**Background**

A national postal operator is equipping its parcel halls. It buys by open tender and wants an upper-body humanoid robot on a fixed pedestal. The robot will sort and scan parcels at benches built for people. It will also record manipulation data for the operator's research partner.

**Goals**

- 43 driven axes, to match the partner's recording format.
- Carry 10 kg in each hand with the elbows bent.
- Set that load down at benches 900 mm high.
- Reach at least 700 mm from shoulder axis to fingertip.
- Press with at least 10 N at any fingertip, briefly.
- Turn a fully loaded parcel through 90° in 1.5 s.
- See the parcel and the bench ahead in depth.
- Let hall staff exchange a damaged hand with hand tools.

**Constraints**

- 200 robots a year.
- Height up to 1.9 m. Stand within 700 mm square on the floor, free-standing, with provision for floor anchors.
- Mass up to 80 kg. Two people must be able to roll it to its place and level it.
- Supply 230 V, 16 A, by an IEC 60320 C20 inlet. Rated power is 1.6 kW. Network by RJ45.
- Emergency stop to ISO 13850 on the robot, with a connection for the hall's own stop and reset station. After a stop or a power failure, no arm, waist or neck axis may sink under its load.
- The wrist must also take the hall's grippers, which have the ISO 9409-1-31.5-4-M5 face.
- Indoors, 10 to 35 °C, with cardboard dust, two shifts a day.

The maker is a robot builder with its own machine shop, sheet-metal shop, electronics bench and assembly hall. It has regular suppliers for castings, forgings, extrusions, mouldings, printed parts, gears, springs, circuit boards, rubber and surface treatment.

The designer's answer:

**What 10 kg in a hand asks of each joint**

The load lies on the palm, 60 mm ahead of the hand's flange. From there it is 114 mm to the wrist centre and 357 mm to the elbow axis.

The wrist needs 10 × 9.81 × 0.114 = 11.2 N m, or about 12.5 with the hand's own weight. The elbow needs 35 N m, or about 44 with forearm and hand. With the upper arm hanging, the shoulder sees about 45 N m. Both loads together ask about 91 N m of the waist.

At full stretch the lever is 647 mm, and the load alone takes 63.5 N m at the shoulder. Rating the arm for that would mean larger drives all the way down to the waist. The brief asks for bent elbows, so I size for those.

**Sharing out 43 axes**

The waist gets three, the neck two, each arm seven and each hand twelve. Seven in the arm let the elbow move aside while the hand stays on the parcel. The hand has three axes each in thumb and index finger, and two in each of the other fingers.

Upper arm 290 mm, forearm 243, wrist 54 and hand 199 give 786 mm from shoulder to fingertip.

**A stand that stays upright**

The levelling feet stand at ±300 mm, and the base plate's tips end within them. With 65 kg of robot and 20 kg of load, the stand tips at 85 × 9.81 × 0.300 = 250 N m about the column. Feet at ±256 mm would give 213 N m, 3 less than the pitch brake can put on the stand at a sudden stop. The controller limits the moment of arms and load to 132 N m, the waist's rated torque. The base plate has spare holes for M10 anchors.

The column is 115 mm square tube with a 7 mm wall. A slim 60 × 3 tube would be strong enough, but under 132 N m it lets the shoulders move about 2.9 mm. The chosen tube gives 0.2 mm. It also has room for the cables inside and a flat back for the electrical box.

Column, flanges and gussets are 6061, cut by saw and laser and welded. Stress in the tube is only 1.3 MPa, so the softening at the welds does no harm. Four castors carry the robot to its place, and the feet then lift it off them.

**One joint drive in four sizes**

Nineteen joints share one layout: frameless motor, strain wave reducer, crossed roller output bearing, spring-applied brake and driver board, all round a hollow shaft. A planetary head is the alternative. With 5 arcminutes of backlash it would let a hand at 647 mm wander by 0.9 mm, and it needs several stages for 160:1.

| Size | Used at | Rated / peak, N m | Brake at the joint, N m |
|---|---|---|---|
| Waist | 3 | 132 / 229 | 216 |
| Shoulder | 4 | 64 / 120 | 128 |
| Elbow | 4 | 46 / 70 | 60 |
| Wrist and neck | 8 | 14 / 21 | 20 |

The waist figure is 70% of 1.18 N m × 160. At 120°/s its motor turns at 3,200 rpm.

Housings are turned from 7075, and shafts and output tubes from 42CrMo4. A run of 600 to 1,600 of each size a year suits lathes with a drilling jig. It would not repay casting tools for parts that need every seat machined anyway.

**Stacking the waist**

Yaw is at the bottom, then pitch at 1,003 mm and roll at 1,112 mm. Crossing pitch and roll in one point would put one 91 mm long drive outside the other and make the waist too wide for the torso. Stacking costs 109 mm of height, which the limit allows.

Each tilt axis has its drive on one side and a 45 × 55 mm idler bearing on the other. The idler's inner ring floats, because the drive's bearing already holds the axis endways. The plates between the two bearings are located by 5 mm dowels.

**Fitting the swing axis into the wrist**

The hand's two wrist axes cross. The bend drive fits inside the wrist barrel. A swing drive on its own axis, beside the barrel, would stand more than 50 mm out of one side of an 82 mm forearm. It therefore lies across the forearm, 80 mm back, and moves the barrel through equal 19 mm cranks and a link.

At 45° and peak torque the link carries 21 / (0.019 × cos 45°) = 1,563 N. Its 4 mm thick eyes, of 9 mm radius round 12 mm bushes, leave 21.4 mm² after the chamfer, so the net stress is 73 MPa. The link is 42CrMo4. Its laser edge is milled off, because cracks would start there.

**Hands that come off**

The finger joints use bought geared modules of 1.4 N m at peak, held to 0.7 N m at the tip joints. Links are milled 7075 and their covers are printed. The strap on the wrist carries the ISO face. The hand's own flange bolts to it and has two lugs for the palm. To change a hand, staff take off the back cover, undo two M4 screws and unplug one lead.

**Frame, skin and head**

Two 8 mm laser-cut 6061 plates, 98 mm apart, form the torso frame. The shoulder mounts and the neck plate tie them together. Two dowels 46 mm apart in each plate take an arm's moment: 120 N m gives 1.3 kN a dowel, or 66 MPa.

The large torso shells, collar and cuffs are moulded in ABS, 2.5 mm thick. Printing 200 sets of that size would be slow and would need much finishing. The smaller covers and the head differ too much from each other to repay tools, so they are sintered in PA12 and painted.

The brow holds a depth camera, and a lidar hangs under the crown. Both are carried by the thick back edge of the jaw loop.

**Wires through the joints**

Outside loops would catch on parcels, so the bus runs through the hollow shafts, where each turn is spread over the shaft's length. There are two exceptions: at the wrist's swing it winds round a trunnion, and at the nod it lies in a bow inside the neck bracket. The trunk cable rises through the column and the yaw drive. It then hangs in a bow behind the two tilt axes.

A safety relay opens two contactors in series. Motors lose power, brakes drop and the computers run on.

**Order of assembly**

Drives are built and tested on the bench. The stand comes first, then waist, torso frame and electronics. The shoulder and neck drives are plugged in before the shells close. Arms are wired from the shoulder outward. Each arm parts at a plug under its shoulder cap, and the head at one behind the neck.

**Check against the brief**

- 43 axes: met, 19 joint drives and 24 finger modules.
- 10 kg a hand: not yet shown, even with upper arms near the body. The elbow is tightest, at about 44 of 46 N m, with the arm's share only estimated: its parts must be weighed, and a larger drive fitted if the sum passes 46.
- 900 mm bench: height met, set-down from the palms missed on the bare bench and to be tested on a rest. With the upper arm hanging, the forearm 26° below level and the hand held level by the wrist's swing, the hand's lower edge is at 904 mm. A parcel that lies on upturned palms is still a hand's thickness, 39 mm, above the bench and must slide off. Each robot therefore comes with a slatted rest, 60 mm high, for the bench's front edge; it is a loose piece and isn't drawn. Its slats point away from the robot and leave gaps of 150 mm, for a hand that is about 115 mm wide with the thumb laid forward. With the forearm 31° below level the upturned palms are at 948 mm, 12 mm below the slats' tops, and the backs of the hands at 909 mm. The hands then draw out, while the wrists, 82 mm deep, stay in front of the bench. A parcel narrower than a gap must still slide off.
- Reach: met, 786 mm.
- Fingertip force: met on paper for the fingers at a peak of 1.4 N m (1.4 / 0.095 = 14.7 N, and 11.9 N sideways for the index finger), still to be confirmed for self-locking modules. It is just missed by a straight thumb pressing upward about its turn axis: 1.4 / 0.135 = 10.4 N, less about 0.5 N for its own weight. The thumb must take the fingers' 40 mm tip in place of its own of 57 mm, for 1.4 / 0.118 − 0.5 = 11.4 N; how it then meets the fingers in a grip has to be worked out.
- 90° turn: met on paper, 0.75 s at 120°/s plus 0.5 s for ramps. At their 4.2 rad/s² the rated 132 N m turns 31 kg m², of which the load is 3.8.
- Depth view: camera and lidar are fitted, but the view isn't shown. At full nod a load on level forearms lies 23° below the camera's axis and 490 mm away; its maker must confirm field and nearest range. The jaw loop shades part of the lidar's field.
- Hand exchange: met by design; the time is to be tested.
- Volume: the processes suit 200 a year, but the shop's hours for 3,800 joint drives have to be worked out.
- Height: met, 1,712 mm. Floor: met, 682 mm square, with anchor holes. Free-standing: met on paper at rest, with 132 N m from arms and load against 250 N m to tip; a sudden stop is to be tested under full load and with empty hands. The pitch brake alone can then put 216 N m on the stand. With empty hands the stand tips at only 65 × 9.81 × 0.300 = 191 N m, and the braked mass also pushes sideways, 1 m up, so the unloaded stop is missed on paper. Weaker brakes on pitch and roll, which share one size, or ballast in the base must cure it; how much has to be worked out. Until then, and until both stops are tested, the stand must be anchored even without a load.
- Mass: met by estimate, 65 kg; to be weighed. Castors and levelling feet are fitted; moving and levelling by two people is to be tested.
- Supply, power and network: met, with a C20 inlet, a 1.6 kW supply and RJ45.
- Emergency stop: button and station socket are fitted; the black lid still lacks the yellow ground that ISO 13850 asks for behind the button, and conformity is to be tested. Nothing starts without the hall's station.
- No sinking: met on paper, since every brake exceeds its joint's rated torque.
- Tool face: met, with four M5 on a 31.5 mm circle, a 20 mm pilot and a 5 mm pin.
- Dust, heat and two-shift life: to be tested. The vents need filters first, and the life of reducers and bearings must be calculated.

These weak spots stay open:

- The fingers have no brakes, so a hooked load can slip at a stop. Their modules must become self-locking, and the maker must confirm that they still give 1.4 N m. They would then also stay shut on a caught finger until the stop is reset and the controller opens them. At rated torque, 10 kg hooked on four fingers must hang within 28 mm of their roots.
- A full load must rest on the palms or hang close to the finger roots. To press it between flat palms at a friction of 0.4 takes 98 / 0.4 = 245 N a hand, or 89 N m at the arm's twist axis, which is rated at 46.
- The wrist brake has only 10 mm of height, and a brake maker must confirm it.
- The swing link's eyes have a modest fatigue margin and need a life test. A break would drop the loaded hand, so they must grow, and this need is missed. With 19 mm cranks the front one clears the trunnion's shoulder, of 9.6 mm radius, by only 0.4 mm, so the cranks must lengthen and the cheek must grow with them. The strap turns only about 2 mm above that cheek, so it must move out too; by how much has to be worked out.
- The head's first mode is estimated at 12 Hz, so the camera may need time to settle, which must be measured.
- At 132 N m the yaw bearing is at 85% of the 156 N m that catalogues allow for its size. A sudden stop can put the pitch brake's 216 N m on it, and the roll brake as much, so it needs a larger bearing or the weaker brakes.
- In some poses links meet before an axis reaches its end, so the controller is set to stop them first.

Open points, not yet in the model that follows:

- Larger link eyes on longer cranks, self-locking finger modules, the shorter thumb tip, the cures for a sudden stop, vent filters and the button's yellow ground: these hold up its release.

design.py (build123d, millimetres) builds the pieces and their assembly, and ends with product, the parts list, where each made piece names the folder of its shop programs. Its other words: bodies: what moves as one, the first standing still; joins: how the copies of a body hold; joints: a tree, each at 0 in the pose drawn; loops: pins that close a linkage; couples: gears, screws, belts and cables; cables: drawn only; order: each copy with the way it comes from, and how far; show: about six seconds of the product at work; yearly: how many are made in a year; spec: the ratings, loads, sizes and flows of such a product; drives: what moves each axis; tools: tool points with their payload. Part 1 of 5:

FILE: design.py
"""Robotera M7: an upper-body humanoid with 43 driven axes, on a pedestal. It faces -y; its left arm is at +x."""

import math
from bisect import bisect
from collections import defaultdict
from contextlib import contextmanager
from dataclasses import dataclass
from functools import cache
from itertools import accumulate

from build123d import *


# ---------------------------------------------------------------- sizes: stand
BASE_Z, BASE_T = 62, 15  # underside and thickness of the four-legged plate
BASE_WAIST, BASE_ROOT, BASE_TIP, BASE_ROUND = 198, 55, (291, 348), 30  # the tips end within the feet
FOOT_AT, CASTOR_AT, SPARE_HOLES = 300, 170, [(317, 276), (276, 317), (264, 264)]  # the holes take M10 floor anchors
FOOT_D, WHEEL_D, WHEEL_W, WHEEL_Z, CASTOR_TRAIL = 82, 50, 20, 27, 22
FOOT_HOLE_D, FOOT_HOLE_PITCH = 11, 58
PLINTH, PLINTH_ROUND = 200, 26
PLINTH_ROOM, BASE_HOLE = 152, 132
PLINTH_Z, FOOT_FLANGE_Z, COLUMN_Z, TOP_FLANGE_Z, ADAPTER_Z, ADAPTER_TOP = BASE_Z + BASE_T, 139, 154, 790, 810, 847
COLUMN, COLUMN_WALL, COLUMN_ROUND = 115, 7, 8
GUSSET_AT, GUSSET_T, GUSSET_H, GUSSET_FOOT, GUSSET_TOP = 42, 6, 138, 41, 20
FLANGE_SCREW_AT, FLANGE_SCREW_PITCH = 85, 63
ADAPTER, ADAPTER_BACK, RIB_T, RIB_SHOULDER, RIB_TOP = 142, 76, 12, 864, 913
ADAPTER_CONE_R, ADAPTER_CONE_SLOPE, ADAPTER_SEAM_Y, SEAM_DEPTH = 74, 36, 27, 0.6  # the adapter is one block, and its seam is engraved
RIB_SLOT, RIB_HOLE = (34, 882), (17, 904)  # x and z
BOX_W, BOX_D, BOX_Z, BOX_H, SHEET = 166, 48, 295, 451, 1.5
TAB_Z, TAB_LEG, TAB_W, TAB_T, TAB_HOLE = (319, 518, 718), 23, 18, 2, 15
VENT_Z, VENT_PITCH, VENTS, VENT_L, VENT_W = 312, 6.5, 21, 28, 2.6

# ---------------------------------------------------------------- sizes: waist and torso
YAW_Z, PITCH_Z, ROLL_Z = 936, 1003, 1112  # output face of the yaw drive; the two tilt axes
YAW_D, YAW_RING_H, YAW_HUB_D, YAW_HUB_H, PITCH_FOOT_D = 108, 11, 72, 14, 78
PITCH_D, YOKE_IN, YOKE_T, YOKE_D, YOKE_PCD = 106, 49, 10, 108, 70
IDLER = (45, 55, 6)  # bearing 6709 opposite each tilt drive
FRAME_T, FRAME_TOP, MOUNT_T, MOUNT_D = 8, 1416, 14, 114
SHOULDER_X, SHOULDER_Z, SHOULDER_ROOT = 238, 1344, 176
SHELL, SEAM, HEM_Z, COLLAR_Z = 2.5, 0.4, 1020, 1380
DRAFT, LIP = math.tan(math.radians(0.75)), (4, 1.5)  # of the moulded shells; width and thickness of the ledge under the chest panel
# height, half width, front, back, fullness
TORSO = [(1002, 104, -108, 90, 3.1), (HEM_Z, 108, -113, 96, 3.1), (1038, 112, -118, 102, 3.1), (1100, 113, -119, 103, 3.1), (1160, 120, -122, 106, 3.1), (1230, 140, -129, 110, 2.9),
         (1290, 160, -135, 111, 2.7), (1337, 165, -131, 105, 2.5), (1385, 162, -109, 95, 2.5), (1412, 152, -88, 86, 2.4), (1434, 127, -68, 74, 2.4), (1457, 88, -42, 56, 2.4)]
# distance from the middle, half depth, bottom, top
CUFF = [(100, 87, 1274, 1429), (140, 83, 1276, 1427), (165, 73, 1277, 1421), (180, 68, 1279, 1417), (200, 65, 1280, 1413)]
CUFF_END = ((172, 1270), (195, 1425))
PANEL_EDGE = [(104, 1106), (103, 1150), (112, 1205), (130, 1255), (150, 1290)]  # side edge of the chest panel, from below
PANEL_TOP, PANEL_EDGE_Y = [(150, 1340), (127, 1405), (0, 1393)], -85
PANEL_CREASE = [(62, 1108), (64, 1153), (72, 1225), (95, 1290), (141, 1337)]
STAR_Z, STAR_PITCH, STAR_R = 1342, 21, 7.5

# ---------------------------------------------------------------- sizes: arm
UPPER_ARM, ELBOW_AHEAD, FOREARM, HAND_AHEAD = 290, 8, 243, 54  # axis to axis; wrist centre to the hand's flange
ELBOW_BEND = 86
ROLL_FACE, FORK_FRONT, FORK_FLANGE_T = -45, -54, 11
ARM_END, TWIST_FACE = 199, 204
ELBOW_IN, ELBOW_FACE, ELBOW_TOP, WINDOW_TOP, CAP_FLOOR = 36.5, 37.5, 87, 76, 41
STUB_END, TURN_FACE = 112, 115
CHEEK_IN, CHEEK_END, SWING_BACK, SWING_FACE, CRANK_R, WRIST_SCOOP, SWING_RANGE = 30, 119, 80, -28, 19, 47, 45
BARREL_D, BARREL_FLAT, BEND_FACE, TRUNNION_AT, PIN_SHOULDER, LINK_AT, LINK_T, LINK_EYE = 60, 29.2, 34, 34.8, 30.2, 30.4, 4, 9
STRAP_T, STRAP_PLATE_T, STRAP_R, STRAP_BEND, STRAP_ROUND = 7, 8, 26, 13.5, 4
HAND_PCD, TOOL_BOSS, TOOL_PILOT, TOOL_PILOT_DEPTH, TOOL_PIN = 31.5, 40, 20, 4, 5  # ISO 9409-1-31.5-4-M5
# Links that grow out of a barrel: distance from its axis, shift and half width across it, both ends along it, corner radius at each end
FORK_ROWS = [(0, 0, 43, FORK_FRONT, 42, 7, 40), (18, 0, 43, FORK_FRONT, 42, 9, 40), (42, 0, 42.5, FORK_FRONT, 42, 19, 40), (63, 0, 42, -52, 42, 34, 40)]
UPPER_ARM_ROWS = [(0, 0, 44.5, -43, 44, 1, 7), (12, 0, 44.3, -43, 44, 2, 8), (22, 0, 44, -43, 43.8, 5, 13), (32, 0, 43.6, -43, 43.5, 13, 26), (44, 0, 43.2, -43, 43.2, 28, 38),
                  (62, 0, 43, -43, 43, 42.7, 42.7), (130, 0, 43, -43, 43, 42.7, 42.7), (ARM_END, 0, 41.5, -41.5, 41.5, 41.2, 41.2)]
ELBOW_FORK_ROWS = [(0, 0, 41, -43, 43, 5, 5), (15, -1, 41, -43, 43, 7, 7), (30, -3, 41, -43, 43, 16, 16), (45, -6, 41, -43, 43, 27, 27), (62, -8, 41, -42.5, 42.5, 35, 35),
                   (ELBOW_TOP, -ELBOW_AHEAD, 41.5, -41.5, 41.5, 41.2, 41.2)]
ELBOW_ROWS = [(0, 0, 41, -36, 36, 1, 1), (12, 0, 41, -36, 36, 2, 2), (24, 0, 40.5, -36, 36, 5, 5), (36, 0, 39.5, -36, 36, 13, 13), (50, 0, 38.5, -36, 36, 25, 25),
              (72, 0, 37.5, -36.5, 36.5, 34, 34), (STUB_END, 0, 37, -37, 37, 36.7, 36.7)]
FOREARM_ROWS = [(0, 0, 32, -41, 41, 17, 17), (30, 0, 32.3, -41, 41, 15, 15), (56, 0, 34, -41, 41, 13, 13), (80, 0, 35.5, -41, 41, 13, 13), (103, 0, 36.3, -41, 41, 19, 19),
                (116, 0, 36.8, -39, 39, 30, 30), (FOREARM - TURN_FACE + 1, 0, 37, -37, 37, 36.7, 36.7)]
SHOULDER_CAP = (32, (-41, 11), 12)  # teardrops: radius, middle and radius of the tail
ELBOW_CAP = (33, (-6, 54), 8)
ARM_SEAM, FOREARM_SEAM = (78.4, 82, 3.6), (69.4, 73, 1.6)  # mouth of the link, outside, height
PAYLOAD = 10  # kg in each hand, with the elbows bent

# ---------------------------------------------------------------- sizes: hand
FINGER_W, LINK_L, TIP_L, THUMB_TIP_L, KNUCKLE_L = 18, 55, 40, 57, 23
MODULE_W, MODULE_H, MODULE_LONG, MODULE_SHORT, SHAFT_AF = 12, 15, 38, 26, 4
HEXAGON_AF = SHAFT_AF - 0.04
FORK_GAP, FORK_DEPTH, LINK_SETBACK, LINK_FLOOR = 12.2, 10.5, 11.5, 2
FINGER_X = -2  # the finger axes lie this far to the palm's side
FINGERS = {"index": (104, 34), "middle": (104, 11), "ring": (102, -10), "little": (99, -31)}  # root: ahead of the flange, height
THUMB_AT = (27, 33)
FINGER_BEND, THUMB_BEND = (4, 8), (36, 54, 46)
PALM_BASE, PALM_FRONT, PALM_LOW, PALM_HIGH, PALM_FACE, PALM_BACK, PALM_NECK_D = 8, 92.5, -42, 46, -19, 8, 42

# ---------------------------------------------------------------- sizes: neck and head
NECK_Y, NECK_Z, NOD_Y, NOD_Z, NOD_FACE, NECK_D, NECK_HOLE_D = -20, 1436, -32, 1500, 32, 76, 92
# height, half width, front, back, fullness
HEAD = [(1470, 32, -84, 8, 2.8), (1490, 45, -99, 30, 2.8), (1520, 60, -107, 55, 2.6), (1553, 74, -112, 75, 2.6), (1588, 81, -112, 90, 2.5), (1620, 80, -108, 96, 2.3), (1660, 76, -102, 95, 2.3)]
CROWN = [(1598, 76, -110, 94, 2.3), (1636, 78, -110, 97, 2.3), (1658, 77, -108, 94, 2.3), (1680, 68, -97, 78, 2.3), (1697, 51, -74, 55, 2.2), (1708, 27, -44, 24, 2.1)]
CROWN_TOP = (1712, 7, -18, -2, 2)
JAW_FRONT = [(-116, 1483), (-92, 1496), (-79, 1520), (-65, 1553), (-43, 1588), (-14, 1611), (20, 1629), (60, 1643), (112, 1650)]  # the loop from the side: y, z
JAW_BACK = [(112, 1628), (72, 1623), (40, 1610), (6, 1586), (-16, 1554), (-30, 1520), (-40, 1490), (-52, 1466)]
CROWN_RIM = [(-130, 1602), (-95, 1606), (-60, 1621), (-20, 1632), (20, 1637), (60, 1645), (112, 1651)]
FACE_W, FACE_FLOOR, FACE_ROUND, LINER = 132, 1537, 32, 2  # the opening through the head
BROW_W, BROW_H, BROW_Y, BROW_Z = 136, 46, -121, 1627
CAMERA, LIDAR, LIDAR_Y, LIDAR_Z, SENSOR_PLATE_Z, SENSOR_PLATE_T = (120, 26, 28), 65, -28, 1593, 1654, 2.5


# ---------------------------------------------------------------- sizes: joint drives
@dataclass(frozen=True)
class Drive:
    """One size of joint drive. Its origin is the middle of the output face, and z runs into the drive."""

    name: str
    gear: tuple  # strain wave cup set: size, ratio, the mean N m that it bears, grams
    torque: tuple  # rated and peak at the output, N m: 70% of motor times ratio, and up to twice that, within what the reducer bears
    spline: tuple  # circular spline: outside, width, bolt circle, bolt
    cup: tuple  # flexspline: length, pitch diameter, boss, its bore
    boss: tuple  # screws of the flexspline, class 12.9: number, circle, thread, length
    ring: tuple  # crossed roller bearing: width of the outer ring, diameter of the inner one
    output: tuple  # screws into the inner ring: number, circle, thread
    mount: tuple  # screws of the flange: number, circle, thread, angle of the first
    body: float
    flange: float
    motor: tuple  # stator: outside, stack, end winding, bore; rotor bore
    rating: tuple  # motor: N m, grams of stator and rotor
    shaft: tuple  # bearing bore, bearing outside, shaft bore
    tube: tuple  # outside, bore
    brake: tuple  # outside, height, N m; it stands inside the stator's rear end winding
    back: tuple  # the room under the board: across, and from the end of the stack to the board
    board: tuple  # outside, screw circle, x and y of the bus plugs
    tie: tuple  # through bolts: number, length, thickness of the web that they screw into
    square: float = 0  # across the flats of a flange that has them

    ring_end = property(lambda s: RING_SETBACK + s.ring[0])
    seat = property(lambda s: s.ring_end + 3)
    cup_floor = property(lambda s: s.ring_end + 0.5)
    boss_top = property(lambda s: s.cup_floor + 3)
    spline_seat = property(lambda s: s.cup_floor + s.cup[0])
    shaft_front = property(lambda s: s.spline_seat - 4)
    web = property(lambda s: s.spline_seat + s.spline[1])
    front_bearing = property(lambda s: s.web + 0.2)
    web_end = property(lambda s: s.web + s.tie[2])
    stack = property(lambda s: s.web_end + WINDING_AIR + s.motor[2])
    stack_end = property(lambda s: s.stack + s.motor[1])
    rear = property(lambda s: s.stack_end + s.motor[2] + WINDING_AIR)
    floor = property(lambda s: s.rear + 1.8)
    brake_seat = property(lambda s: s.stack_end + WINDING_AIR + BRAKE_FLOOR)
    brake_top = property(lambda s: s.brake_seat + s.brake[1])
    rear_bearing = property(lambda s: s.brake_seat - BEARING_W)
    nose = property(lambda s: s.rear_bearing - THRUST_LIP)
    rim = property(lambda s: s.stack_end + s.back[1])
    disc_seat = property(lambda s: s.rim - CODE_DISC_GAP - CODE_DISC_T)
    tie_head = property(lambda s: s.web_end - 0.1 - s.tie[1])
    lead_r = property(lambda s: s.back[0] / 2 + 2.3)


RING_SETBACK, FLANGE_T, BEARING_W, BEARING_LIP, BOARD_T, DOWEL_D, LEAD_IN, GLUE = 2, 5, 4, 0.7, 1.6, 3, 0.4, 0.05
WINDING_AIR, UNDER_BOARD, BRAKE_FLOOR, THRUST_LIP, CODE_DISC_T, CODE_DISC_GAP = 0.4, 1.3, 1.1, 1, 0.5, 1.7
TIGHT, SLIDING = 0.02, 0.015  # N7: what a seat is under a bearing that is pressed in; G6: what it is over one that floats
SMALL = Drive("Wrist", (14, 100, 14, 90), (14, 21), (50, 6, 44, 2.5), (17.5, 35.56, 23, 11), (6, 17, 4, 10), (7, 33), (6, 25, 3), (4, 62, 3, 45), 54, 69,
              (50, 7, 4, 35, 28), (0.22, 76, 16), (12, 18, 9), (8.2, 6.5), (34, 10, 0.2), (38, 14.5), (53, 45, 11.2, -13), (6, 30, 4.2), 56)
MIDDLE = Drive("Elbow", (17, 120, 51, 150), (46, 70), (60, 6.5, 54, 3), (20, 43.18, 27.2, 11), (6, 19, 5, 12), (9, 42), (6, 32, 4), (6, 71.5, 3, 30), 64, 78,
               (60, 11, 4.5, 43, 33), (0.55, 148, 46), (15, 21, 12), (10, 8.5), (42, 14, 0.5), (48, 18), (63, 55, 13.3, -16), (12, 35, 4.6))
LARGE = Drive("Shoulder", (20, 160, 64, 250), (64, 120), (70, 7.5, 62, 3), (21.5, 50.8, 32, 16), (8, 24, 5, 12), (10, 50), (8, 40, 4), (6, 79, 3, 0), 73, 85,
              (70, 10, 5, 51, 40), (0.75, 192, 57), (17, 23, 13.5), (12.5, 10.5), (50, 14, 0.8), (56, 18.5), (72, 65, 14, -19.5), (12, 40, 4.6))
WAIST = Drive("Waist", (25, 160, 140, 420), (132, 229), (85, 10, 75, 4), (21.8, 63.5, 40, 20), (8, 30, 6, 16), (13, 62), (8, 48, 6), (6, 95, 4, 30), 88, 102,
              (85, 11, 5.5, 63, 51), (1.18, 307, 85), (25, 32, 21), (19.5, 17), (62, 14, 1.35), (66, 19.5), (86, 79, 15, -23), (12, 45, 6))
DRIVES = (SMALL, MIDDLE, LARGE, WAIST)

# thread: pitch, clearance hole, cap head, its counterbore
METRIC = {2: (0.4, 2.4, 3.8, 4.4), 2.5: (0.45, 2.9, 4.5, 5.2), 3: (0.5, 3.4, 5.5, 6.2), 4: (0.7, 4.5, 7, 7.8), 5: (0.8, 5.5, 8.5, 9.5), 6: (1, 6.6, 10, 11),
          8: (1.25, 9, 13, 14.5), 10: (1.5, 11, 16, 17.5), 16: (2, 17.5, 24, 26)}
SMALL_DOWEL, LARGE_DOWEL = (3, 8), (5, 10)  # ISO 2338 m6; they line up the pieces that hold the two bearings of one axis
X, Y, Z = Vector(1, 0, 0), Vector(0, 1, 0), Vector(0, 0, 1)
LOW = (Align.CENTER, Align.CENTER, Align.MIN)
SIDES = (1, -1)


# ================================================================ modelling aids
def facing(way, *points):
    """Places whose z points along way: mouths of holes, and seats of screw heads."""
    return [Plane(p, z_dir=way).location for p in points]


def bolt_circle(number, across, z, way, start=0):
    turns = [math.radians(start + 360 * k / number) for k in range(number)]
    return facing(Z * way, *[(across / 2 * math.cos(t), across / 2 * math.sin(t), z) for t in turns])


def moved(frame, places):
    return [frame * p for p in places]


def half_section(*points):
    """The outline (r, z) of a round piece."""
    return Face(Wire.make_polygon([(r, 0, z) for r, z in points]))


def spun(*points):
    return Solid.revolve(half_section(*points), 360, Axis.Z)


def thread_hole(d, grip):
    """A blind tapped hole for a screw that enters by grip: thread, run-out of the tap, and the drill's point."""
    pitch = METRIC[d][0]
    core, end = (d - pitch) / 2, grip + 1.5 * pitch
    floor = end + 1.6 * pitch
    return spun((0, 0), (d / 2, 0), (d / 2, -end), (core, -end), (core, -floor), (0, -floor - core * math.tan(math.radians(20))))


def plain_hole(d, depth, above=0):
    return Solid.make_cylinder(d / 2, depth + above, Plane.XY.offset(-depth))


def screw_hole(d, depth, sunk=0, head=0):
    """A clearance hole below a screw's head, with a counterbore of height sunk above it."""
    r, wide = METRIC[d][1] / 2, (head or METRIC[d][3]) / 2
    return spun((0, sunk), (wide, sunk), (wide, 0), (r, 0), (r, -depth), (0, -depth)) if sunk else plain_hole(2 * r, depth)


def sunk_hole(d, depth, above=0):
    """A clearance hole with the countersink of ISO 10642."""
    r, head = METRIC[d][1] / 2, 1.12 * d
    return spun((0, above), *[(head, above)] * bool(above), (head, 0), (r, r - head), (r, -depth), (0, -depth))


def seat_hole(d, depth):
    """A seat with its lead-in chamfer."""
    return spun((0, 0), (d / 2 + LEAD_IN, 0), (d / 2, -LEAD_IN), (d / 2, -depth), (0, -depth))


def dowel_hole(d, depth):
    """Blind and reamed to H7; the drill goes a little deeper."""
    core, floor = d / 2 - 0.1, depth + 0.5
    return spun((0, 0), (d / 2, 0), (d / 2, -depth), (core, -depth), (core, -floor), (0, -floor - core * math.tan(math.radians(20))))


def cut(places, cutter):
    with Locations(*places):
        add(cutter, mode=Mode.SUBTRACT)


def block(x, y, z):
    """A box between limits."""
    return Solid.make_box(*(abs(b - a) for a, b in (x, y, z)), Plane((min(x), min(y), min(z))))


def outline(points, radius=0):
    """A polygon; a point (x, y, r) has a rounded corner of its own radius."""
    area = sum(a[0] * b[1] - a[1] * b[0] for a, b in zip(points, [*points[1:], points[0]]))
    points, corners = points if area > 0 else points[::-1], []
    for before, here, after in zip([points[-1], *points], points, [*points[1:], points[0]]):
        at, r = Vector(*here[:2]), here[2] if len(here) > 2 else radius
        a, b = ((Vector(*p[:2]) - at).normalized() for p in (before, after))
        half = math.radians(a.get_angle(b)) / 2
        corners.append([at + a * (r / math.tan(half)), at + (a + b).normalized() * (r / math.sin(half) - r), at + b * (r / math.tan(half))] if r else [at])
    edges = []
    for corner, following in zip(corners, [*corners[1:], corners[0]]):
        edges += [Edge.make_three_point_arc(*corner)] if len(corner) > 1 else []
        edges += [Edge.make_line(corner[-1], following[0])] if (corner[-1] - following[0]).length > 1e-6 else []
    return Face(Wire(edges))


def oblong(x, y, radius=0):
    """A rectangle between limits."""
    return outline([(x[0], y[0]), (x[1], y[0]), (x[1], y[1]), (x[0], y[1])], radius)


def faired(r, x, y0, y1):
    """What fills a disc out, along two tangents, to a flat at x between y0 and y1."""
    touch = lambda y, side: tuple(Vector(r, 0).rotate(Axis.Z, math.degrees(math.atan2(y, x) + side * math.acos(r / math.hypot(x, y)))))[:2]
    return outline([(0, 0), touch(y0, -1), (x, y0), (x, y1), touch(y1, 1)])


def tapered(r0, r1, length):
    """Two discs, length apart along x, with what lies between their tangents."""
    lean = math.asin((r0 - r1) / length)
    a, b, c, d = (Vector(x + r * math.sin(lean), side * r * math.cos(lean)) for x, r, side in ((0, r0, 1), (0, r0, -1), (length, r1, -1), (length, r1, 1)))
    return Face(Wire([Edge.make_three_point_arc(a, (-r0, 0), b), Edge.make_line(b, c), Edge.make_three_point_arc(c, (length + r1, 0), d), Edge.make_line(d, a)]))


def both_sides(points):
    """The whole of an outline that is symmetric about x = 0, from its right half."""
    return [*points, *[(-p[0], *p[1:]) for p in points[::-1] if p[0]]]


def rod(d, start, end):
    way = Vector(end) - Vector(start)
    return Solid.make_cylinder(d / 2, way.length, Plane(start, z_dir=way))


def drafted(d, tip, root):
    """A moulded boss, or the pin that cores one: d across at its tip."""
    way = Vector(root) - Vector(tip)
    return Solid.make_cone(d / 2, d / 2 + DRAFT * way.length, way.length, Plane(tip, z_dir=way))


def curved(*runs):
    """A closed outline of smooth runs through points, joined by straight lines."""
    edges = [Edge.make_spline([Vector(*p) for p in run]) for run in runs if len(run) > 1]
    edges += [Edge.make_line(a[-1], b[0]) for a, b in zip(runs, [*runs[1:], runs[0]])]
    return Face(Wire(edges))


def prism(sketch, plane, start, end):
    """A sketch drawn out between two heights above a plane."""
    return Solid.extrude(plane.offset(start) * sketch.faces()[0], plane.z_dir * (end - start))


def smooth(rows, count):
    """Rows at even steps on curves that pass through the given ones, start level and never overshoot."""
    rates = [[(v - u) / (b[0] - a[0]) for u, v in zip(a, b)] for a, b in zip(rows, rows[1:])]
    slopes = [[1] + [0] * (len(rows[0]) - 1), *([2 * p * q / (p + q) if p * q > 0 else 0 for p, q in zip(a, b)] for a, b in zip(rates, rates[1:])), rates[-1]]
    out = []
    for i in range(count + 1):
        s = rows[-1][0] * i / count
        k = min(bisect([r[0] for r in rows], s), len(rows) - 1) - 1
        h = rows[k + 1][0] - rows[k][0]
        out.append(hermite(rows[k], rows[k + 1], slopes[k], slopes[k + 1], (s - rows[k][0]) / h, h))
    return out


def hermite(first, last, rise_first, rise_last, t, h):
    return [(1 + 2 * t) * (1 - t) ** 2 * a + t * (1 - t) ** 2 * h * p + t * t * (3 - 2 * t) * b + t * t * (t - 1) * h * q for a, b, p, q in zip(first, last, rise_first, rise_last)]


def barrel_link(rows, at):
    """Half a barrel about the y of at, which flows into a limb along its z."""
    def across(z, shift, half, y0, y1, r0, r1):
        r0, r1 = (min(r, half - 0.3, (y1 - y0) / 2 - 0.3) for r in (r0, r1))
        corners = [(shift - half, y0, r0), (shift + half, y0, r0), (shift + half, y1, r1), (shift - half, y1, r1)]
        return Pos(0, 0, z) * outline(corners)

    _, _, half, y0, y1, r0, r1 = rows[0]
    barrel = Solid.revolve(outline([(0, y0), (half, y0, r0), (half, y1, min(r1, half - 0.3)), (0, y1)]), 180, Axis.Y)
    limb = Solid.make_loft([across(*row).outer_wire() for row in smooth(rows, max(round(rows[-1][0] / 8), 8))])
    return (at * barrel).fuse(at * limb)


def oval(x, y0, y1, z0, z1, n, draft=0):
    """The outline across X at x. n: 2 an ellipse, 3 full, 6 nearly square. With draft, its halves part at z = 0."""
    y, half, mid, edges = (y0 + y1) / 2, (y1 - y0) / 2, 0 if draft else (z0 + z1) / 2, []
    for high in (z1 - mid, z0 - mid):
        turns = [k * math.pi / 400 for k in range(401)]
        rise = [abs(math.sin(t)) ** (2 / n) if 0 < k < 400 else 0 for k, t in enumerate(turns)]
        fine = [Vector(x, y + (half - draft * abs(high) * r) * math.copysign(abs(math.cos(t)) ** (2 / n), math.cos(t)), mid + high * r) for t, r in zip(turns, rise)]
        run = [0, *accumulate((b - a).length for a, b in zip(fine, fine[1:]))]
        spots = [(bisect(run, s := run[-1] * k / 12) - 1, s) for k in range(1, 12)]
        points = [fine[0], *(fine[i] + (fine[i + 1] - fine[i]) * ((s - run[i]) / (run[i + 1] - run[i])) for i, s in spots), fine[-1]]
        ways = [Vector(0, -draft * abs(high), way * high).normalized() * (run[-1] / 12) for way in (1, -1)]
        edges.append(Edge.make_spline(points, ways, parameters=list(range(13)), scale=False))
    return Wire(edges)


def flowing(rows, at, wall=0, ends=(-1, -1), count=16, draft=0):
    """A smooth solid along the X of at through rows (x, y0, y1, z0, z1, n). With a wall: the room inside, whose ends lie further in by ends."""
    if wall:
        near = [(rows[max(k - 1, 0)], rows[min(k + 1, len(rows) - 1)]) for k in range(len(rows))]
        rows = [[r[0], *(r[i] + wall * math.hypot(1, (b[i] - a[i]) / (b[0] - a[0])) * (1 if i % 2 else -1) for i in range(1, 5)), r[5]] for r, (a, b) in zip(rows, near)]
        rows[0][0] += ends[0]
        rows[-1][0] -= ends[1]
    steps = [math.hypot(b[0] - a[0], max(abs(v - u) for u, v in zip(a[1:5], b[1:5]))) for a, b in zip(rows, rows[1:])]
    rates = [[(v - u) / h for u, v in zip(a, b)] for a, b, h in zip(rows, rows[1:], steps)]
    slopes = [rates[0], *([2 * p * q / (p + q) if p * q > 0 else 0 for p, q in zip(a, b)] for a, b in zip(rates, rates[1:])), rates[-1]]
    run, sections = [0, *accumulate(steps)], []
    for i in range(count + 1):
        s = run[-1] * i / count
        k = min(bisect(run, s), len(steps)) - 1
        sections.append(at * oval(*hermite(rows[k], rows[k + 1], slopes[k], slopes[k + 1], (s - run[k]) / steps[k], steps[k]), draft))
    return Solid.make_loft(sections)


UPRIGHT = Plane((0, 0, 0), x_dir=Z, z_dir=Y)
ONWARD = Plane((0, 0, 0), x_dir=Y, z_dir=Z)
FRONT = Plane.XZ  # x and z as seen from the front; heights above it are -y
FLANK = Plane.YZ  # y and z as seen from the left; heights above it are x


def upright(rows, wall=0, ends=(-1, -1), count=16, draft=0):
    return flowing([(z, -half, half, y0, y1, n) for z, half, y0, y1, n in rows], UPRIGHT, wall, ends, count, draft)


def teardrop(radius, tail, tail_r, inset=0):
    """A disc that runs out through two hollow arcs into a narrow tail."""
    big, small, blend = radius - inset, max(tail_r - inset, 2.5), 40 + inset + inset**2 / 4
    reach = math.hypot(*tail) + tail_r - inset - small
    along = (reach**2 + (big + blend) ** 2 - (small + blend) ** 2) / (2 * reach)
    centre, tip = Vector(along, math.sqrt((big + blend) ** 2 - along**2)), Vector(reach, 0)
    neck, end = centre.normalized() * big, tip + (centre - tip).normalized() * small
    middle, flip = centre + ((neck + end) / 2 - centre).normalized() * blend, lambda p: Vector(p.X, -p.Y)
    arcs = [(neck, (-big, 0), flip(neck)), (flip(neck), flip(middle), flip(end)), (flip(end), (reach + small, 0), end), (end, middle, neck)]
    return Face(Wire([Edge.make_three_point_arc(*arc) for arc in arcs])).rotate(Axis.Z, math.degrees(math.atan2(tail[1], tail[0])))


def largest(shape):
    """The piece itself, without the crumbs that a cut leaves beside it."""
    return max(shape.solids(), key=lambda s: s.volume)


# ================================================================ outer bodies, from which links, shells and covers are cut
@cache
def torso_body(wall=0):
    return upright(TORSO, wall, (-1, wall), 21, DRAFT)


@cache
def cuff_body(wall=0):
    """The left one."""
    return flowing([(x, -half, half, z0, z1, 2.1) for x, half, z0, z1 in CUFF], Plane.XY, wall, count=8)


@cache
def head_body(wall=0):
    return upright(HEAD, wall, (wall, -1), 12)


@cache
def crown_body(wall=0):
    """The dome and the brow that stands out of it."""
    with BuildPart() as crown:
        add(upright(CROWN if wall else [*CROWN, CROWN_TOP], wall, (-1, 1), 14))
        with BuildSketch(FRONT.offset(-BROW_Y - wall)):
            with Locations((0, BROW_Z)):
                RectangleRounded(BROW_W - 2 * wall, BROW_H - 2 * wall, 17 - wall)
        brow = extrude(amount=-85 + 2 * wall, mode=Mode.PRIVATE)
        add(brow.fillet(6 - wall, brow.faces().sort_by(Axis.Y)[0].edges()))
    return crown.part


@cache
def shoulder_fork_body():
    """The left one, about the roll centre."""
    return barrel_link(FORK_ROWS, Plane((0, 0, 0), x_dir=Z, z_dir=-X))


@cache
def upper_arm_body():
    return barrel_link(UPPER_ARM_ROWS, Plane((0, 0, 0), x_dir=-X, z_dir=-Z))


@cache
def elbow_fork_body():
    """About the elbow's axis, with the front cut back so that the forearm can rise."""
    with BuildPart() as fork:
        add(barrel_link(ELBOW_FORK_ROWS, Plane((0, 0, 0), x_dir=-Y, z_dir=Z)))
        add(prism(outline([(-54, 2), (-21, 44, 30), (-21, 72, 14), (-50, 95)]), FLANK, -50, 50), mode=Mode.SUBTRACT)
    return fork.part


@cache
def elbow_body():
    return barrel_link(ELBOW_ROWS, Plane((0, 0, 0), x_dir=-Z, z_dir=-Y))


@cache
def forearm_body():
    """About the wrist centre, with the notch that clears the strap."""
    with BuildPart() as forearm:
        add(barrel_link(FOREARM_ROWS, Plane((0, 0, 0), x_dir=Z, z_dir=Y)))
        add(prism(outline([(20, 42), (39, 14, 4.2), (58, 42)]), FLANK, -50, 50), mode=Mode.SUBTRACT)
    return forearm.part


# ================================================================ joint drives
BOARD_SCREWS, BOARD_GRIP, LEAD_SLOT, LEAD_NOTCH, SOLDER_RELIEF = 3, 4.4, 9, 3.5, (-7.5, 4)
CAP_SPIGOT, CLAMP_T, ROTOR_LAND, V_RING_H, V_RING_STRETCH = 6, 2, 6, 3.5, 0.03
WAVE_H, WAVE_PRESS, WAVE_T, WAVE_W = 0.8, 0.3, 0.25, 1  # wave washer: fitted height, what it is higher when free, and its strip
BRAKE_PLATE_T, BRAKE_DISC_T, BRAKE_THREAD, MAGNET_T = 1.5, 1.5, 4, 2


def output_holes(s, z=0, way=-1):
    return bolt_circle(s.output[0], s.output[1], z, way)


def dowel_place(s):
    return bolt_circle(1, s.output[1], 0, 1, 180 / s.output[0])


def mount_holes(s, z, way=-1):
    return bolt_circle(s.mount[0], s.mount[1], z, way, s.mount[3])


def tie_holes(s, z, way=-1):
    return bolt_circle(s.tie[0], s.spline[2], z, way)


def boss_holes(s, z):
    return bolt_circle(s.boss[0], s.boss[1], z, 1, 180 / s.boss[0])


def board_holes(s, z):
    return bolt_circle(BOARD_SCREWS, s.board[1], z, 1, 30)


def brake_holes(s, z):
    return bolt_circle(3, s.motor[4] - 6, z, -1, 30)


def cap_screws(s, r=0):
    """Three round the motor housing, into the spigot of the rear cap; their heads lie just below its face."""
    return [Rot(0, 0, 120 * k) * facing(X, (r or s.body / 2 - 0.2, 0, s.rear + CAP_SPIGOT / 2))[0] for k in range(3)]


def lead_slot(s):
    """The motor's leads come up here, and the bus may leave."""
    return block((-LEAD_SLOT / 2, LEAD_SLOT / 2), (0, s.body), (s.floor, s.rim))


def mount_grip(s):
    return 5 if s.mount[2] == 3 else 7


def output_seat(s, frame, wall, sunk=0, flush=False, head=0):
    """Cuts what a link needs on a drive's output: the pilot recess, the dowel's hole, the cable's way and the screws' holes."""
    cut([frame * Pos(0, 0, 1)], seat_hole(s.ring[1], 1))
    cut([frame], plain_hole(s.tube[1] + 1.5, wall + sunk + 1))
    cut(moved(frame, dowel_place(s)), plain_hole(DOWEL_D + 0.1, min(wall + 1, 3)) if wall > 4.5 or sunk else plain_hole(DOWEL_D + 0.1, wall + 1))
    cut(moved(frame, output_holes(s, -wall)), sunk_hole(s.output[2], wall + 0.5) if flush else screw_hole(s.output[2], wall + 0.5, sunk, head))


def drive_seat(s, frame, depth, sunk=0):
    """Cuts what a link needs to hold a drive: the pilot bore, the tapped holes and, if sunk, the room for the flange."""
    if sunk:
        cut([frame * Pos(0, 0, s.seat)], plain_hole(s.flange + 0.4, sunk))
    cut([frame * Pos(0, 0, s.seat) * Rot(180, 0, 0)], seat_hole(s.body, depth))
    cut(moved(frame, mount_holes(s, s.seat)), thread_hole(s.mount[2], mount_grip(s)) if depth > 11.5 else plain_hole(s.mount[2], depth))


def gear_bore(s):
    """The inside of a gear housing from the back to the front: pilots for the circular spline and the output bearing."""
    spline, ring, end = s.spline[0] / 2, (s.body - 1) / 2, s.web + 1.5
    return [(spline + LEAD_IN, end), (spline, end - LEAD_IN), (spline, s.spline_seat), (s.cup[1] / 2 + 1, s.spline_seat), (s.cup[1] / 2 + 1, s.ring_end), (ring, s.ring_end)]


def gear_housing_profile(s):
    ring, body, front = (s.body - 1) / 2, s.body / 2 - 0.02, s.seat - FLANGE_T
    return [*gear_bore(s), (ring, front + LEAD_IN), (ring + LEAD_IN, front), (s.flange / 2, front), (s.flange / 2, s.seat), (body, s.seat), (body, s.web + 1.5)]


def make_gear_housing(s):
    with BuildPart() as housing:
        revolve(half_section(*gear_housing_profile(s)), Axis.Z)
        if s.square:
            Box(s.square, s.square, s.rim, align=LOW, mode=Mode.INTERSECT)
        cut(tie_holes(s, s.ring_end), screw_hole(s.spline[3], s.spline_seat - s.ring_end))
        cut(mount_holes(s, s.seat - FLANGE_T), screw_hole(s.mount[2], FLANGE_T))
    return housing.part


def motor_housing_profile(s):
    stator, bearing, body, spigot, end = s.motor[0] / 2, (s.shaft[1] + SLIDING) / 2, s.body / 2 - 0.1, s.spline[0] / 2 - 0.015, s.rear + CAP_SPIGOT
    lip, washer = bearing - WAVE_W - 0.2, s.front_bearing - WAVE_H
    return [(lip, washer - BEARING_LIP), (bearing + 2, washer - BEARING_LIP), (bearing + 2, s.web), (spigot - LEAD_IN, s.web), (spigot, s.web + LEAD_IN), (spigot, s.web + 1.7), (body, s.web + 1.7),
            (body, end), (stator + LEAD_IN, end), (stator, end - LEAD_IN), (stator, s.stack), (stator - 1, s.stack), (stator - 1, s.web_end), (bearing + LEAD_IN, s.web_end),
            (bearing, s.web_end - LEAD_IN), (bearing, washer), (lip, washer)]


def make_motor_housing(s):
    with BuildPart() as housing:
        revolve(half_section(*motor_housing_profile(s)), Axis.Z)
        cut(tie_holes(s, s.web), plain_hole(s.spline[3], s.tie[2]))
        cut(cap_screws(s), sunk_hole(2, 3, 1))
        add(lead_slot(s), mode=Mode.SUBTRACT)
    return housing.part


def cap_room(s):
    return s.back[0] / 2 + 0.3


def rear_cap_profile(s):
    """A cup in the end winding holds the brake, and a boss under it the rear bearing. Its outer ring is shut in between the lip and the brake, so that it takes the gear's thrust both ways."""
    spigot, bearing, body, shoulder = s.motor[0] / 2 - 0.015, (s.shaft[1] + SLIDING) / 2, s.body / 2 - 0.1, s.rear + CAP_SPIGOT
    boss, cup, pocket, under = s.motor[4] / 2 - WINDING_AIR, s.motor[3] / 2 + 0.9, s.brake[0] / 2 + 0.05, s.brake_seat - BRAKE_FLOOR
    return [(bearing - 1, s.nose), (boss, s.nose), (boss, under), (cup, under), (cup, s.rear), (spigot - LEAD_IN, s.rear), (spigot, s.rear + LEAD_IN), (spigot, shoulder),
            (body, shoulder), (body, s.rim), (cap_room(s), s.rim), (cap_room(s), s.floor), (pocket + LEAD_IN, s.floor), (pocket, s.floor - LEAD_IN), (pocket, s.brake_seat),
            (bearing + 0.3, s.brake_seat), (bearing, s.brake_seat - 0.3), (bearing, s.rear_bearing), (bearing - 1, s.rear_bearing)]


def make_rear_cap(s):
    with BuildPart() as cap:
        revolve(half_section(*rear_cap_profile(s)), Axis.Z)
        cut(board_holes(s, s.rim), thread_hole(2.5, BOARD_GRIP))
        cut(cap_screws(s), plain_hole(2, s.body / 2 - cap_room(s)))
        cut(brake_holes(s, s.nose), sunk_hole(2, s.brake_seat - s.nose))
        cut(facing(Z, (0, s.lead_r, s.floor)), plain_hole(4.2, 3))  # motor leads
        add(lead_slot(s), mode=Mode.SUBTRACT)
        add(block((-s.body, s.body), SOLDER_RELIEF, (s.rim - 2.2, s.rim)), mode=Mode.SUBTRACT)  # clear of the motor wires' solder joints
    return cap.part


def rotor_shaft_profile(s):
    seat, tail, bore, rotor = s.shaft[0] / 2 + 0.005, s.shaft[0] / 2 - 0.1, s.shaft[2] / 2, s.motor[4] / 2
    front, shoulder, land, end = s.shaft_front, s.front_bearing + BEARING_W, min(s.stack + ROTOR_LAND, s.nose - 0.6), s.rim - CODE_DISC_GAP
    return [(bore, front), (seat - LEAD_IN, front), (seat, front + LEAD_IN), (seat, shoulder), (seat + 1, shoulder), (seat + 1, s.stack - 1), (rotor + 1, s.stack - 1), (rotor + 1, s.stack),
            (rotor - 0.015, s.stack), (rotor - 0.015, land - LEAD_IN), (rotor - LEAD_IN, land), (seat + 1, land), (seat + 1, s.rear_bearing), (seat, s.rear_bearing),
            (seat, s.brake_seat - 0.5), (tail, s.brake_seat - 0.1), (tail, end - 0.3), (tail - 0.3, end), (bore, end)]


def make_rotor_shaft(s):
    with BuildPart() as shaft:
        revolve(half_section(*rotor_shaft_profile(s)), Axis.Z)
    return shaft.part


def output_tube_profile(s):
    spigot, tube, bore, front, end = s.cup[3] / 2 - 0.01, s.tube[0] / 2, s.tube[1] / 2, s.cup_floor - 4, s.rim - UNDER_BOARD + MAGNET_T
    return [(bore + 0.2, front), (spigot - LEAD_IN, front), (spigot, front + LEAD_IN), (spigot, s.boss_top), (s.cup[2] / 2, s.boss_top), (s.cup[2] / 2, s.boss_top + CLAMP_T),
            (tube, s.boss_top + CLAMP_T), (tube, end - 0.2), (tube - 0.2, end), (bore + 0.35, end), (bore, end - 0.9), (bore, front + 0.5)]


def make_output_tube(s):
    """Clamps the flexspline, guides the wires through the rotor and carries the output's magnet. Its mouths are flared, and it ends below the board's face."""
    with BuildPart() as tube:
        revolve(half_section(*output_tube_profile(s)), Axis.Z)
        cut(boss_holes(s, s.boss_top + CLAMP_T), screw_hole(s.boss[2], CLAMP_T))
    return tube.part


def bus_socket(s, side):
    """The two plugs of the bus lie side by side on the driver board, with their mouths toward +y."""
    return side * s.board[2], s.board[3]


def board_bore(s):
    return s.tube[0] + 6

def make_driver_board(s):
    r = s.board[0] / 2
    with BuildPart() as board:
        Cylinder(r, BOARD_T, align=LOW)
        Hole(board_bore(s) / 2)
        cut(board_holes(s, BOARD_T), plain_hole(2.7, BOARD_T))
        extrude(oblong((-LEAD_SLOT / 2, LEAD_SLOT / 2), (r - LEAD_NOTCH, r + 2), 1.2), BOARD_T, mode=Mode.SUBTRACT)
    return board.part


def roller_track(s, play):
    r, z = s.ring[1] / 2 + play, s.ring_end - 2.6
    return [(r, z - 1.8 - play), (r + 1.8 + play, z), (r, z + 1.8 + play)]


def make_output_bearing_outer_ring(s):
    r, outer = s.ring[1] / 2 + 0.03, (s.body - 1) / 2 - 0.01
    with BuildPart() as ring:
        revolve(half_section((r + 2.2, RING_SETBACK), (r + 2.2, RING_SETBACK + 2), (r, RING_SETBACK + 2), *roller_track(s, 0.03), (r, s.ring_end), (outer, s.ring_end), (outer, RING_SETBACK)), Axis.Z)
        cut(tie_holes(s, s.tie_head), screw_hole(s.spline[3], s.ring_end, s.tie_head))
    return ring.part


def output_depth(s):
    return s.ring_end - 1.5


def boss_depth(s):
    """Of the tapped holes for the flexspline's screws."""
    return s.boss[3] - (s.boss_top + CLAMP_T - s.cup_floor) + 1.5


def make_output_bearing_inner_ring(s):
    """It is the drive's output flange; the rollers are drawn as one ridge on it."""
    r, bore = s.ring[1] / 2 - 0.02, s.cup[3] / 2
    with BuildPart() as ring:
        revolve(half_section((bore, 0), (r - 0.3, 0), (r, 0.3), *roller_track(s, -0.02), (r, s.ring_end - 0.3), (s.cup[2] / 2, s.ring_end - 0.3), (s.cup[2] / 2, s.cup_floor), (bore, s.cup_floor)), Axis.Z)
        cut(output_holes(s), plain_hole(s.output[2], output_depth(s)))
        cut(boss_holes(s, s.cup_floor), plain_hole(s.boss[2], boss_depth(s)))
        with Locations(*dowel_place(s)):
            add(plain_hole(DOWEL_D, 2.4))
    return ring.part


def make_output_seal(s):
    r, z = s.ring[1] / 2 - 0.02, RING_SETBACK
    with BuildPart() as seal:
        revolve(half_section((r + 2.26, z), (r + 2.26, z + 2), (r + 1.5, z + 2), (r + 1.2, z + 0.8), (r, z + 1.8), (r, z + 1.2), (r + 0.8, z)), Axis.Z)
    return seal.part


def make_circular_spline(s):
    with BuildPart() as spline:
        with Locations((0, 0, s.spline_seat)):
            Cylinder(s.spline[0] / 2 - 0.01, s.spline[1], align=LOW)
            Cylinder(s.cup[1] / 2 + 0.05, s.spline[1], align=LOW, mode=Mode.SUBTRACT)  # the fine teeth are drawn as smooth faces
        cut(tie_holes(s, s.spline_seat), screw_hole(s.spline[3], s.spline[1]))
    return spline.part


def make_flexspline(s):
    r, boss, low, top = s.cup[1] / 2, s.cup[2] / 2, s.cup_floor, s.web - 0.5
    with BuildPart() as cup:
        revolve(half_section((s.cup[3] / 2, low), (boss, low), (boss, low + 0.3), (r - 2, low + 0.3), (r - 0.2, low + 2), (r - 0.2, s.spline_seat - 0.5), (r, s.spline_seat), (r, top), (r - 0.7, top),
                             (r - 0.7, low + 2.3), (r - 2.2, low + 0.8), (boss, low + 0.8), (boss, s.boss_top), (s.cup[3] / 2, s.boss_top)), Axis.Z)
        cut(boss_holes(s, s.boss_top), screw_hole(s.boss[2], 3))
    return cup.part


def make_wave_generator(s):
    bore, r, dish, low, top = s.shaft[0] / 2 - 0.015, s.cup[1] / 2 - 0.75, s.shaft[1] / 2 + 2.6, s.spline_seat, s.web - 0.5
    floor = s.front_bearing - WAVE_H - BEARING_LIP - 0.6
    with BuildPart() as plug:
        revolve(half_section((bore, s.shaft_front), (bore + 2.5, s.shaft_front), (bore + 2.5, low), (r, low), (r, top), (r - 1, top), (r - 1, top - 1.5), (r - 3, top - 1.5), (r - 3, top), (dish, top),
                             (dish, floor), (bore + 1, floor), (bore + 1, s.front_bearing), (bore, s.front_bearing)), Axis.Z)
    return plug.part


def v_ring_bore(s):
    return round(s.tube[0] * (1 - V_RING_STRETCH), 1)


def make_tube_seal(s):
    """It is stretched over the output tube. Its lip runs on the wave generator's hub, and keeps the grease out of the hollow shaft."""
    r, lip, z = v_ring_bore(s) / 2, s.shaft[0] / 2 + 1, s.shaft_front - V_RING_H
    with BuildPart() as seal:
        revolve(half_section((r, z), (lip - 0.3, z), (lip - 0.3, z + 1.7), (r + 1.2, z + 1.9), (lip + 0.3, z + V_RING_H - 0.4), (lip, z + V_RING_H + 0.1), (r, z + 2.1)), Axis.Z)
    return seal.part


def make_wave_washer(s):
    """It presses the outer ring of the floating front bearing, and so preloads both bearings of the rotor."""
    r, waves, rise = s.shaft[1] / 2 - 0.15, round(s.shaft[1] / 5.5), WAVE_H + WAVE_PRESS - WAVE_T
    turns = [2 * math.pi * k / (8 * waves) for k in range(8 * waves)]
    inner, outer = (Edge.make_spline([(x * math.cos(t), x * math.sin(t), rise * math.sin(waves * t / 2) ** 2) for t in turns], periodic=True) for x in (r - WAVE_W, r))
    with BuildPart() as washer:
        add(Solid.extrude(Face.make_surface_from_curves(inner, outer), (0, 0, WAVE_T)))
    return washer.part


def make_stator(s):
    outer, bore, wind = s.motor[0] / 2 - GLUE / 2, s.motor[3] / 2, s.motor[2]
    with BuildPart() as stator:
        with Locations((0, 0, s.stack)):
            Cylinder(outer, s.motor[1], align=LOW)
            Cylinder(bore, s.motor[1], align=LOW, mode=Mode.SUBTRACT)
        for z, way in ((s.stack, -1), (s.stack_end, 1)):  # potted end windings
            revolve(half_section((bore + 1.3, z), (outer - 1.8, z), (outer - 1.8, z + way * (wind - 1)), (outer - 2.6, z + way * wind), (bore + 2.1, z + way * wind), (bore + 1.3, z + way * (wind - 1))), Axis.Z)
    return stator.part


def make_rotor(s):
    with BuildPart() as rotor:
        with Locations((0, 0, s.stack)):
            Cylinder(s.motor[3] / 2 - 0.5, s.motor[1], align=LOW)
            Cylinder(s.motor[4] / 2, s.motor[1], align=LOW, mode=Mode.SUBTRACT)
    return rotor.part


def make_ring(bore, outside, width):
    with BuildPart() as ring:
        Cylinder(outside / 2, width, align=LOW)
        Hole(bore / 2)
    return ring.part


def ball_track(bore, outside, width, play):
    """Where the two rings of a ball bearing meet."""
    r, ball = (bore + 0.4 * (outside - bore)) / 2 + play, (outside - bore) / 4
    return [(r, 0), (r, (width - ball) / 2), (r - ball / 3, width / 2 - ball / 6), (r - ball / 3, width / 2 + ball / 6), (r, (width + ball) / 2), (r, width)]


def make_inner_ring(bore, outside, width):
    with BuildPart() as ring:
        revolve(half_section((bore / 2, 0), *ball_track(bore, outside, width, 0), (bore / 2, width)), Axis.Z)
    return ring.part


def make_outer_ring(bore, outside, width):
    """With the seals; the balls are drawn as one ridge on it."""
    with BuildPart() as ring:
        revolve(half_section((outside / 2, 0), *ball_track(bore, outside, width, 0.03), (outside / 2, width)), Axis.Z)
    return ring.part


def brake_hexagon(s):
    return s.shaft[0] + 3


def brake_disc_seat(s):
    return s.brake_top - BRAKE_PLATE_T - 0.1 - BRAKE_DISC_T


def make_brake_body(s):
    """Magnet body with coil and springs, armature and end plate. The magnet body stands on the rear bearing's outer ring."""
    r, bore, mouth, low, plate = s.brake[0] / 2, s.shaft[0] / 2 + 1.8, brake_hexagon(s) * 0.6 + 0.3, brake_disc_seat(s) - 0.1, s.brake_top - BRAKE_PLATE_T
    with BuildPart() as brake:
        revolve(half_section((bore, s.brake_seat), (r, s.brake_seat), (r, s.brake_top), (mouth, s.brake_top), (mouth, plate), (r - 3, plate), (r - 3, low), (mouth, low),
                             (mouth, low - BRAKE_PLATE_T), (bore, low - BRAKE_PLATE_T)), Axis.Z)
        cut(brake_holes(s, s.brake_seat), plain_hole(2, BRAKE_THREAD))
    return brake.part


def make_brake_disc(s):
    """It floats on the hub's hexagon."""
    with BuildPart() as disc:
        with BuildSketch(Plane.XY.offset(brake_disc_seat(s))):
            Circle(s.brake[0] / 2 - 3.3)
            RegularPolygon(brake_hexagon(s) / 2 + 0.02, 6, major_radius=False, mode=Mode.SUBTRACT)
        extrude(amount=BRAKE_DISC_T)
    return disc.part


def make_brake_hub(s):
    """It is pressed on until its collar holds the rear bearing's inner ring against the shaft's shoulder. Its end carries the code disc."""
    with BuildPart() as hub:
        add([socket(brake_hexagon(s), s.disc_seat, s.disc_seat - brake_disc_seat(s) + 0.8), rod(s.shaft[0] + 2, (0, 0, s.brake_seat), (0, 0, s.disc_seat))])
        add(rod(s.shaft[0] - 0.24, (0, 0, s.nose), (0, 0, s.rim)), mode=Mode.SUBTRACT)
    return hub.part


def code_disc(s):
    return s.shaft[0] + 12


def make_motor_encoder_ring(s):
    """An optical code disc, so that the output's magnet is the only one under the board."""
    return make_ring(s.shaft[0] - 0.2 + GLUE, code_disc(s), CODE_DISC_T)


def make_output_encoder_ring(s):
    return make_ring(s.tube[0] + GLUE, board_bore(s) - 0.8, MAGNET_T)


BARREL_END, CAP_BOSS, BARREL_NOTCH = SMALL.rim + 2, 4, 35  # the back of a small drive; the angle at which the wires enter the barrel's cap


def drive_cap(skirt, notch):
    """Closes the back of a small drive; the board's screws hold it too. Its origin lies at BARREL_END."""
    r, board = SMALL.body / 2 + 0.1, SMALL.rim + BOARD_T - BARREL_END
    with BuildPart() as cap:
        revolve(half_section((r, -skirt), (r + 1.7, -skirt), (r + 1.7, 2.4), (r - 1.1, 4.8), (0, 5), (0, 3.6), (r - 2.1, 3.4), (r, 1.6)), Axis.Z)
        add(Rot(0, 0, notch) * block((-3.5, 3.5), (r - 5, r + 3), (-1, 6)), mode=Mode.SUBTRACT)  # wires
        with Locations(*board_holes(SMALL, board)):
            add(spun((0, 0), (2.6, 0), (2.6, 2.2), (3.6, 3.2), (3.6, CAP_BOSS + 0.4), (0, CAP_BOSS + 0.4)))
        cut(board_holes(SMALL, board + CAP_BOSS), screw_hole(2.5, CAP_BOSS, 2))
    return cap.part


def make_barrel_cap():
    return drive_cap(-0.2, BARREL_NOTCH)


def make_nod_cap():
    return drive_cap(6, 0)  # inside the jaw


# ================================================================ standard parts
def socket(size, z, depth):
    return Solid.extrude(Pos(0, 0, z) * Face(Wire.make_polygon([Vector(size / math.sqrt(3), 0).rotate(Axis.Z, 60 * k) for k in range(6)])), (0, 0, -depth))


def make_screw(kind, d, length):
    r = d / 2
    if kind == "ISO4762":
        head = METRIC[d][2] / 2
        points, top = [(r, 0), (head, 0), (head, 0.9 * d), (head - 0.1 * d, d), (0, d)], d
    elif kind == "ISO7380":
        points, top = [(r, 0), (0.95 * d, 0), (0.95 * d, 0.1 * d), (0.75 * d, 0.36 * d), (0.42 * d, 0.55 * d), (0, 0.55 * d)], 0.55 * d
    elif kind == "ISO10642":
        points, top = [(r, -0.62 * d), (1.12 * d, 0), (0, 0)], 0
    else:
        points, top = [(r, 0), (0.95 * d, 0), (0.945 * d, 0.48 * d), (0.64 * d, 0.83 * d), (0, 0.83 * d)], 0.83 * d
    with BuildPart() as screw:
        revolve(half_section((0, -length), (r, -length), *points), Axis.Z)
        add(socket((0.8 if kind == "ISO4762" else 0.6) * d, top, 0.45 * d), mode=Mode.SUBTRACT)
    return screw.part


def make_dowel(d, length):
    r, lead = d / 2, d / 10
    with BuildPart() as dowel:
        revolve(half_section((0, 0), (r - lead, 0), (r, lead), (r, length - lead), (r - lead, length), (0, length)), Axis.Z)
    return dowel.part


def make_toothed_washer():
    with BuildPart() as washer:
        with BuildSketch():
            Circle(3.2)
            with PolarLocations(3.3, 10):
                Rectangle(1.4, 1.2)
            Circle(2.15, mode=Mode.SUBTRACT)
        extrude(amount=TOOTHED_T)
    return washer.part


def make_nut(d, flats, height):
    """Also a hexagon standoff."""
    with BuildPart() as nut:
        add(socket(flats, height, height))
        Hole(d / 2)
    return nut.part


# ================================================================ stand
def quarters(*points):
    """Points in all four quarters, each also mirrored about the diagonal."""
    return sorted({(sx * a, sy * b) for p in points for a, b in (p, p[::-1]) for sx in SIDES for sy in SIDES})


FLANGE_SCREWS = quarters((FLANGE_SCREW_AT, 0), (FLANGE_SCREW_AT, FLANGE_SCREW_PITCH))
PLINTH_SCREWS = quarters((FLANGE_SCREW_AT, 32))
ADAPTER_SCREWS = quarters((46, 46))
RIB_SCREWS = [(x, 824) for x in (-50, 0, 50)]
YAW_PCD, PITCH_COVER_PCD = 98, 97
YAW_SCREWS = bolt_circle(6, YAW_PCD, ADAPTER_Z + 12, -1)
BOX_Y = COLUMN / 2
BOX_LID_Y = BOX_Y + BOX_D - SHEET
TRUNK_X, TRUNK_Z, TRUNK_D = 36, 398, 22  # the cables pass from the box into the column here
SUPPLY, SUPPLY_AT = (85, 300, 41, 40), (-24, 468)  # width, length, height, and the pitch of its screws
SWITCHGEAR, SWITCHGEAR_X, CONTACTOR_Z, SOFT_START_Z = (36, 44, 36), 44, (577, 511), 445
BRAKE_UNIT, BRAKE_UNIT_Z = (30, 64, 24), 341
SAFETY_RELAY, SAFETY_RELAY_AT = (103, 93, 6.8, 48), (15, 686.5)  # a slim DIN case that lies on its side
INLET, INLET_AT, STOP_AT, REMOTE_AT, NETWORK_AT = (32, 48), (-36, 680), (0, 722), (40, 722), (50, 670)
BUTTON_D, NETWORK_D, LID_VENTS_AT = 16, 20, (46, 590)
BOX_EARTH, LID_EARTH, COLUMN_EARTH = (-68, 640), (-68, 668), (-44, 640)  # each has an M4 stud of its own, on metal that is masked from the powder
TOOTHED_T, TAG_T, EARTH_NUT_H, EARTH_WINDOW, EARTH_STUD_L = 0.5, 0.8, 3.2, 12, 16


def ear_holes(size):
    """The screws of a boxed unit, in the ears at its ends."""
    pitch = size[3] if size[3:] else size[0] - 16
    across = (-pitch / 2, pitch / 2) if size[0] > 60 else (0,)
    return facing(Z, *[(x, way * (size[1] / 2 + 5), 2) for x in across for way in SIDES])


def make_boxed_unit(size, fins=0):
    """A supply, relay or computer in its case, with two ears."""
    with BuildPart() as unit:
        with BuildSketch():
            RectangleRounded(size[0], size[1], 2)
        extrude(amount=size[2])
        Box(size[0] - 4, size[1] + 20, 2, align=LOW)
        cut(ear_holes(size), screw_hole(4, 2))
        if fins:
            with Locations((0, 0, size[2])), GridLocations(size[0] / (fins + 1), 1, fins, 1):
                Box(size[0] / (fins + 1) / 2, size[1] + 1, 16, mode=Mode.SUBTRACT)
    return unit.part


def on_wall(x, y, z, way=1):
    """The place of a unit on an upright wall, which it leaves along way * y."""
    return Plane((x, y, z), x_dir=X * -way, z_dir=Y * way).location


BOX_UNITS = [(name, size, on_wall(x, BOX_Y + SHEET, z)) for name, size, (x, z) in (
    ("Power supply", SUPPLY, SUPPLY_AT), *[("Contactor", SWITCHGEAR, (SWITCHGEAR_X, z)) for z in CONTACTOR_Z], ("Soft start", SWITCHGEAR, (SWITCHGEAR_X, SOFT_START_Z)),
    ("Brake chopper", BRAKE_UNIT, (SWITCHGEAR_X, BRAKE_UNIT_Z)), ("Safety relay", SAFETY_RELAY, SAFETY_RELAY_AT))]
BOX_UNIT_SCREWS = [(round(p.position.X, 3), round(p.position.Z, 3)) for _, size, at in BOX_UNITS for p in moved(at, ear_holes(size))]
POSTS = [(side * (COLUMN / 2 + TAB_HOLE), z) for side in SIDES for z in TAB_Z]


def base_outline():
    leg = [(BASE_WAIST, BASE_ROOT, 8), (*BASE_TIP[::-1], BASE_ROUND), (*BASE_TIP, BASE_ROUND), (BASE_ROOT, BASE_WAIST, 8)]
    return outline([(*tuple(Vector(x, y).rotate(Axis.Z, 90 * k))[:2], r) for k in range(4) for x, y, r in leg])


def lying(points, z, way=1):
    return facing(Z * way, *[(x, y, z) for x, y in points])


def make_base_plate():
    with BuildPart() as plate:
        extrude(base_outline(), BASE_T)
        Hole(BASE_HOLE / 2)
        cut(lying(quarters((FOOT_AT, FOOT_AT)), BASE_T), plain_hole(16, BASE_T))
        cut(lying(quarters((CASTOR_AT, CASTOR_AT)), BASE_T), screw_hole(10, BASE_T))
        cut(lying(quarters(*SPARE_HOLES), BASE_T), plain_hole(11, BASE_T))
        cut(lying(PLINTH_SCREWS, BASE_T), screw_hole(8, BASE_T))
    return plate.part


def make_levelling_foot():
    with BuildPart() as foot:
        revolve(half_section((0, 0), (FOOT_D / 2, 0), (FOOT_D / 2, 9), (FOOT_D / 2 - 3, 12), (21, 13), (17, 22), (8, 23), (8, PLINTH_Z - 1), (0, PLINTH_Z - 1)), Axis.Z)
        add(socket(21, 32, 10))
        cut(bolt_circle(2, FOOT_HOLE_PITCH, 14, 1, -45), plain_hole(FOOT_HOLE_D, 14))
    return foot.part
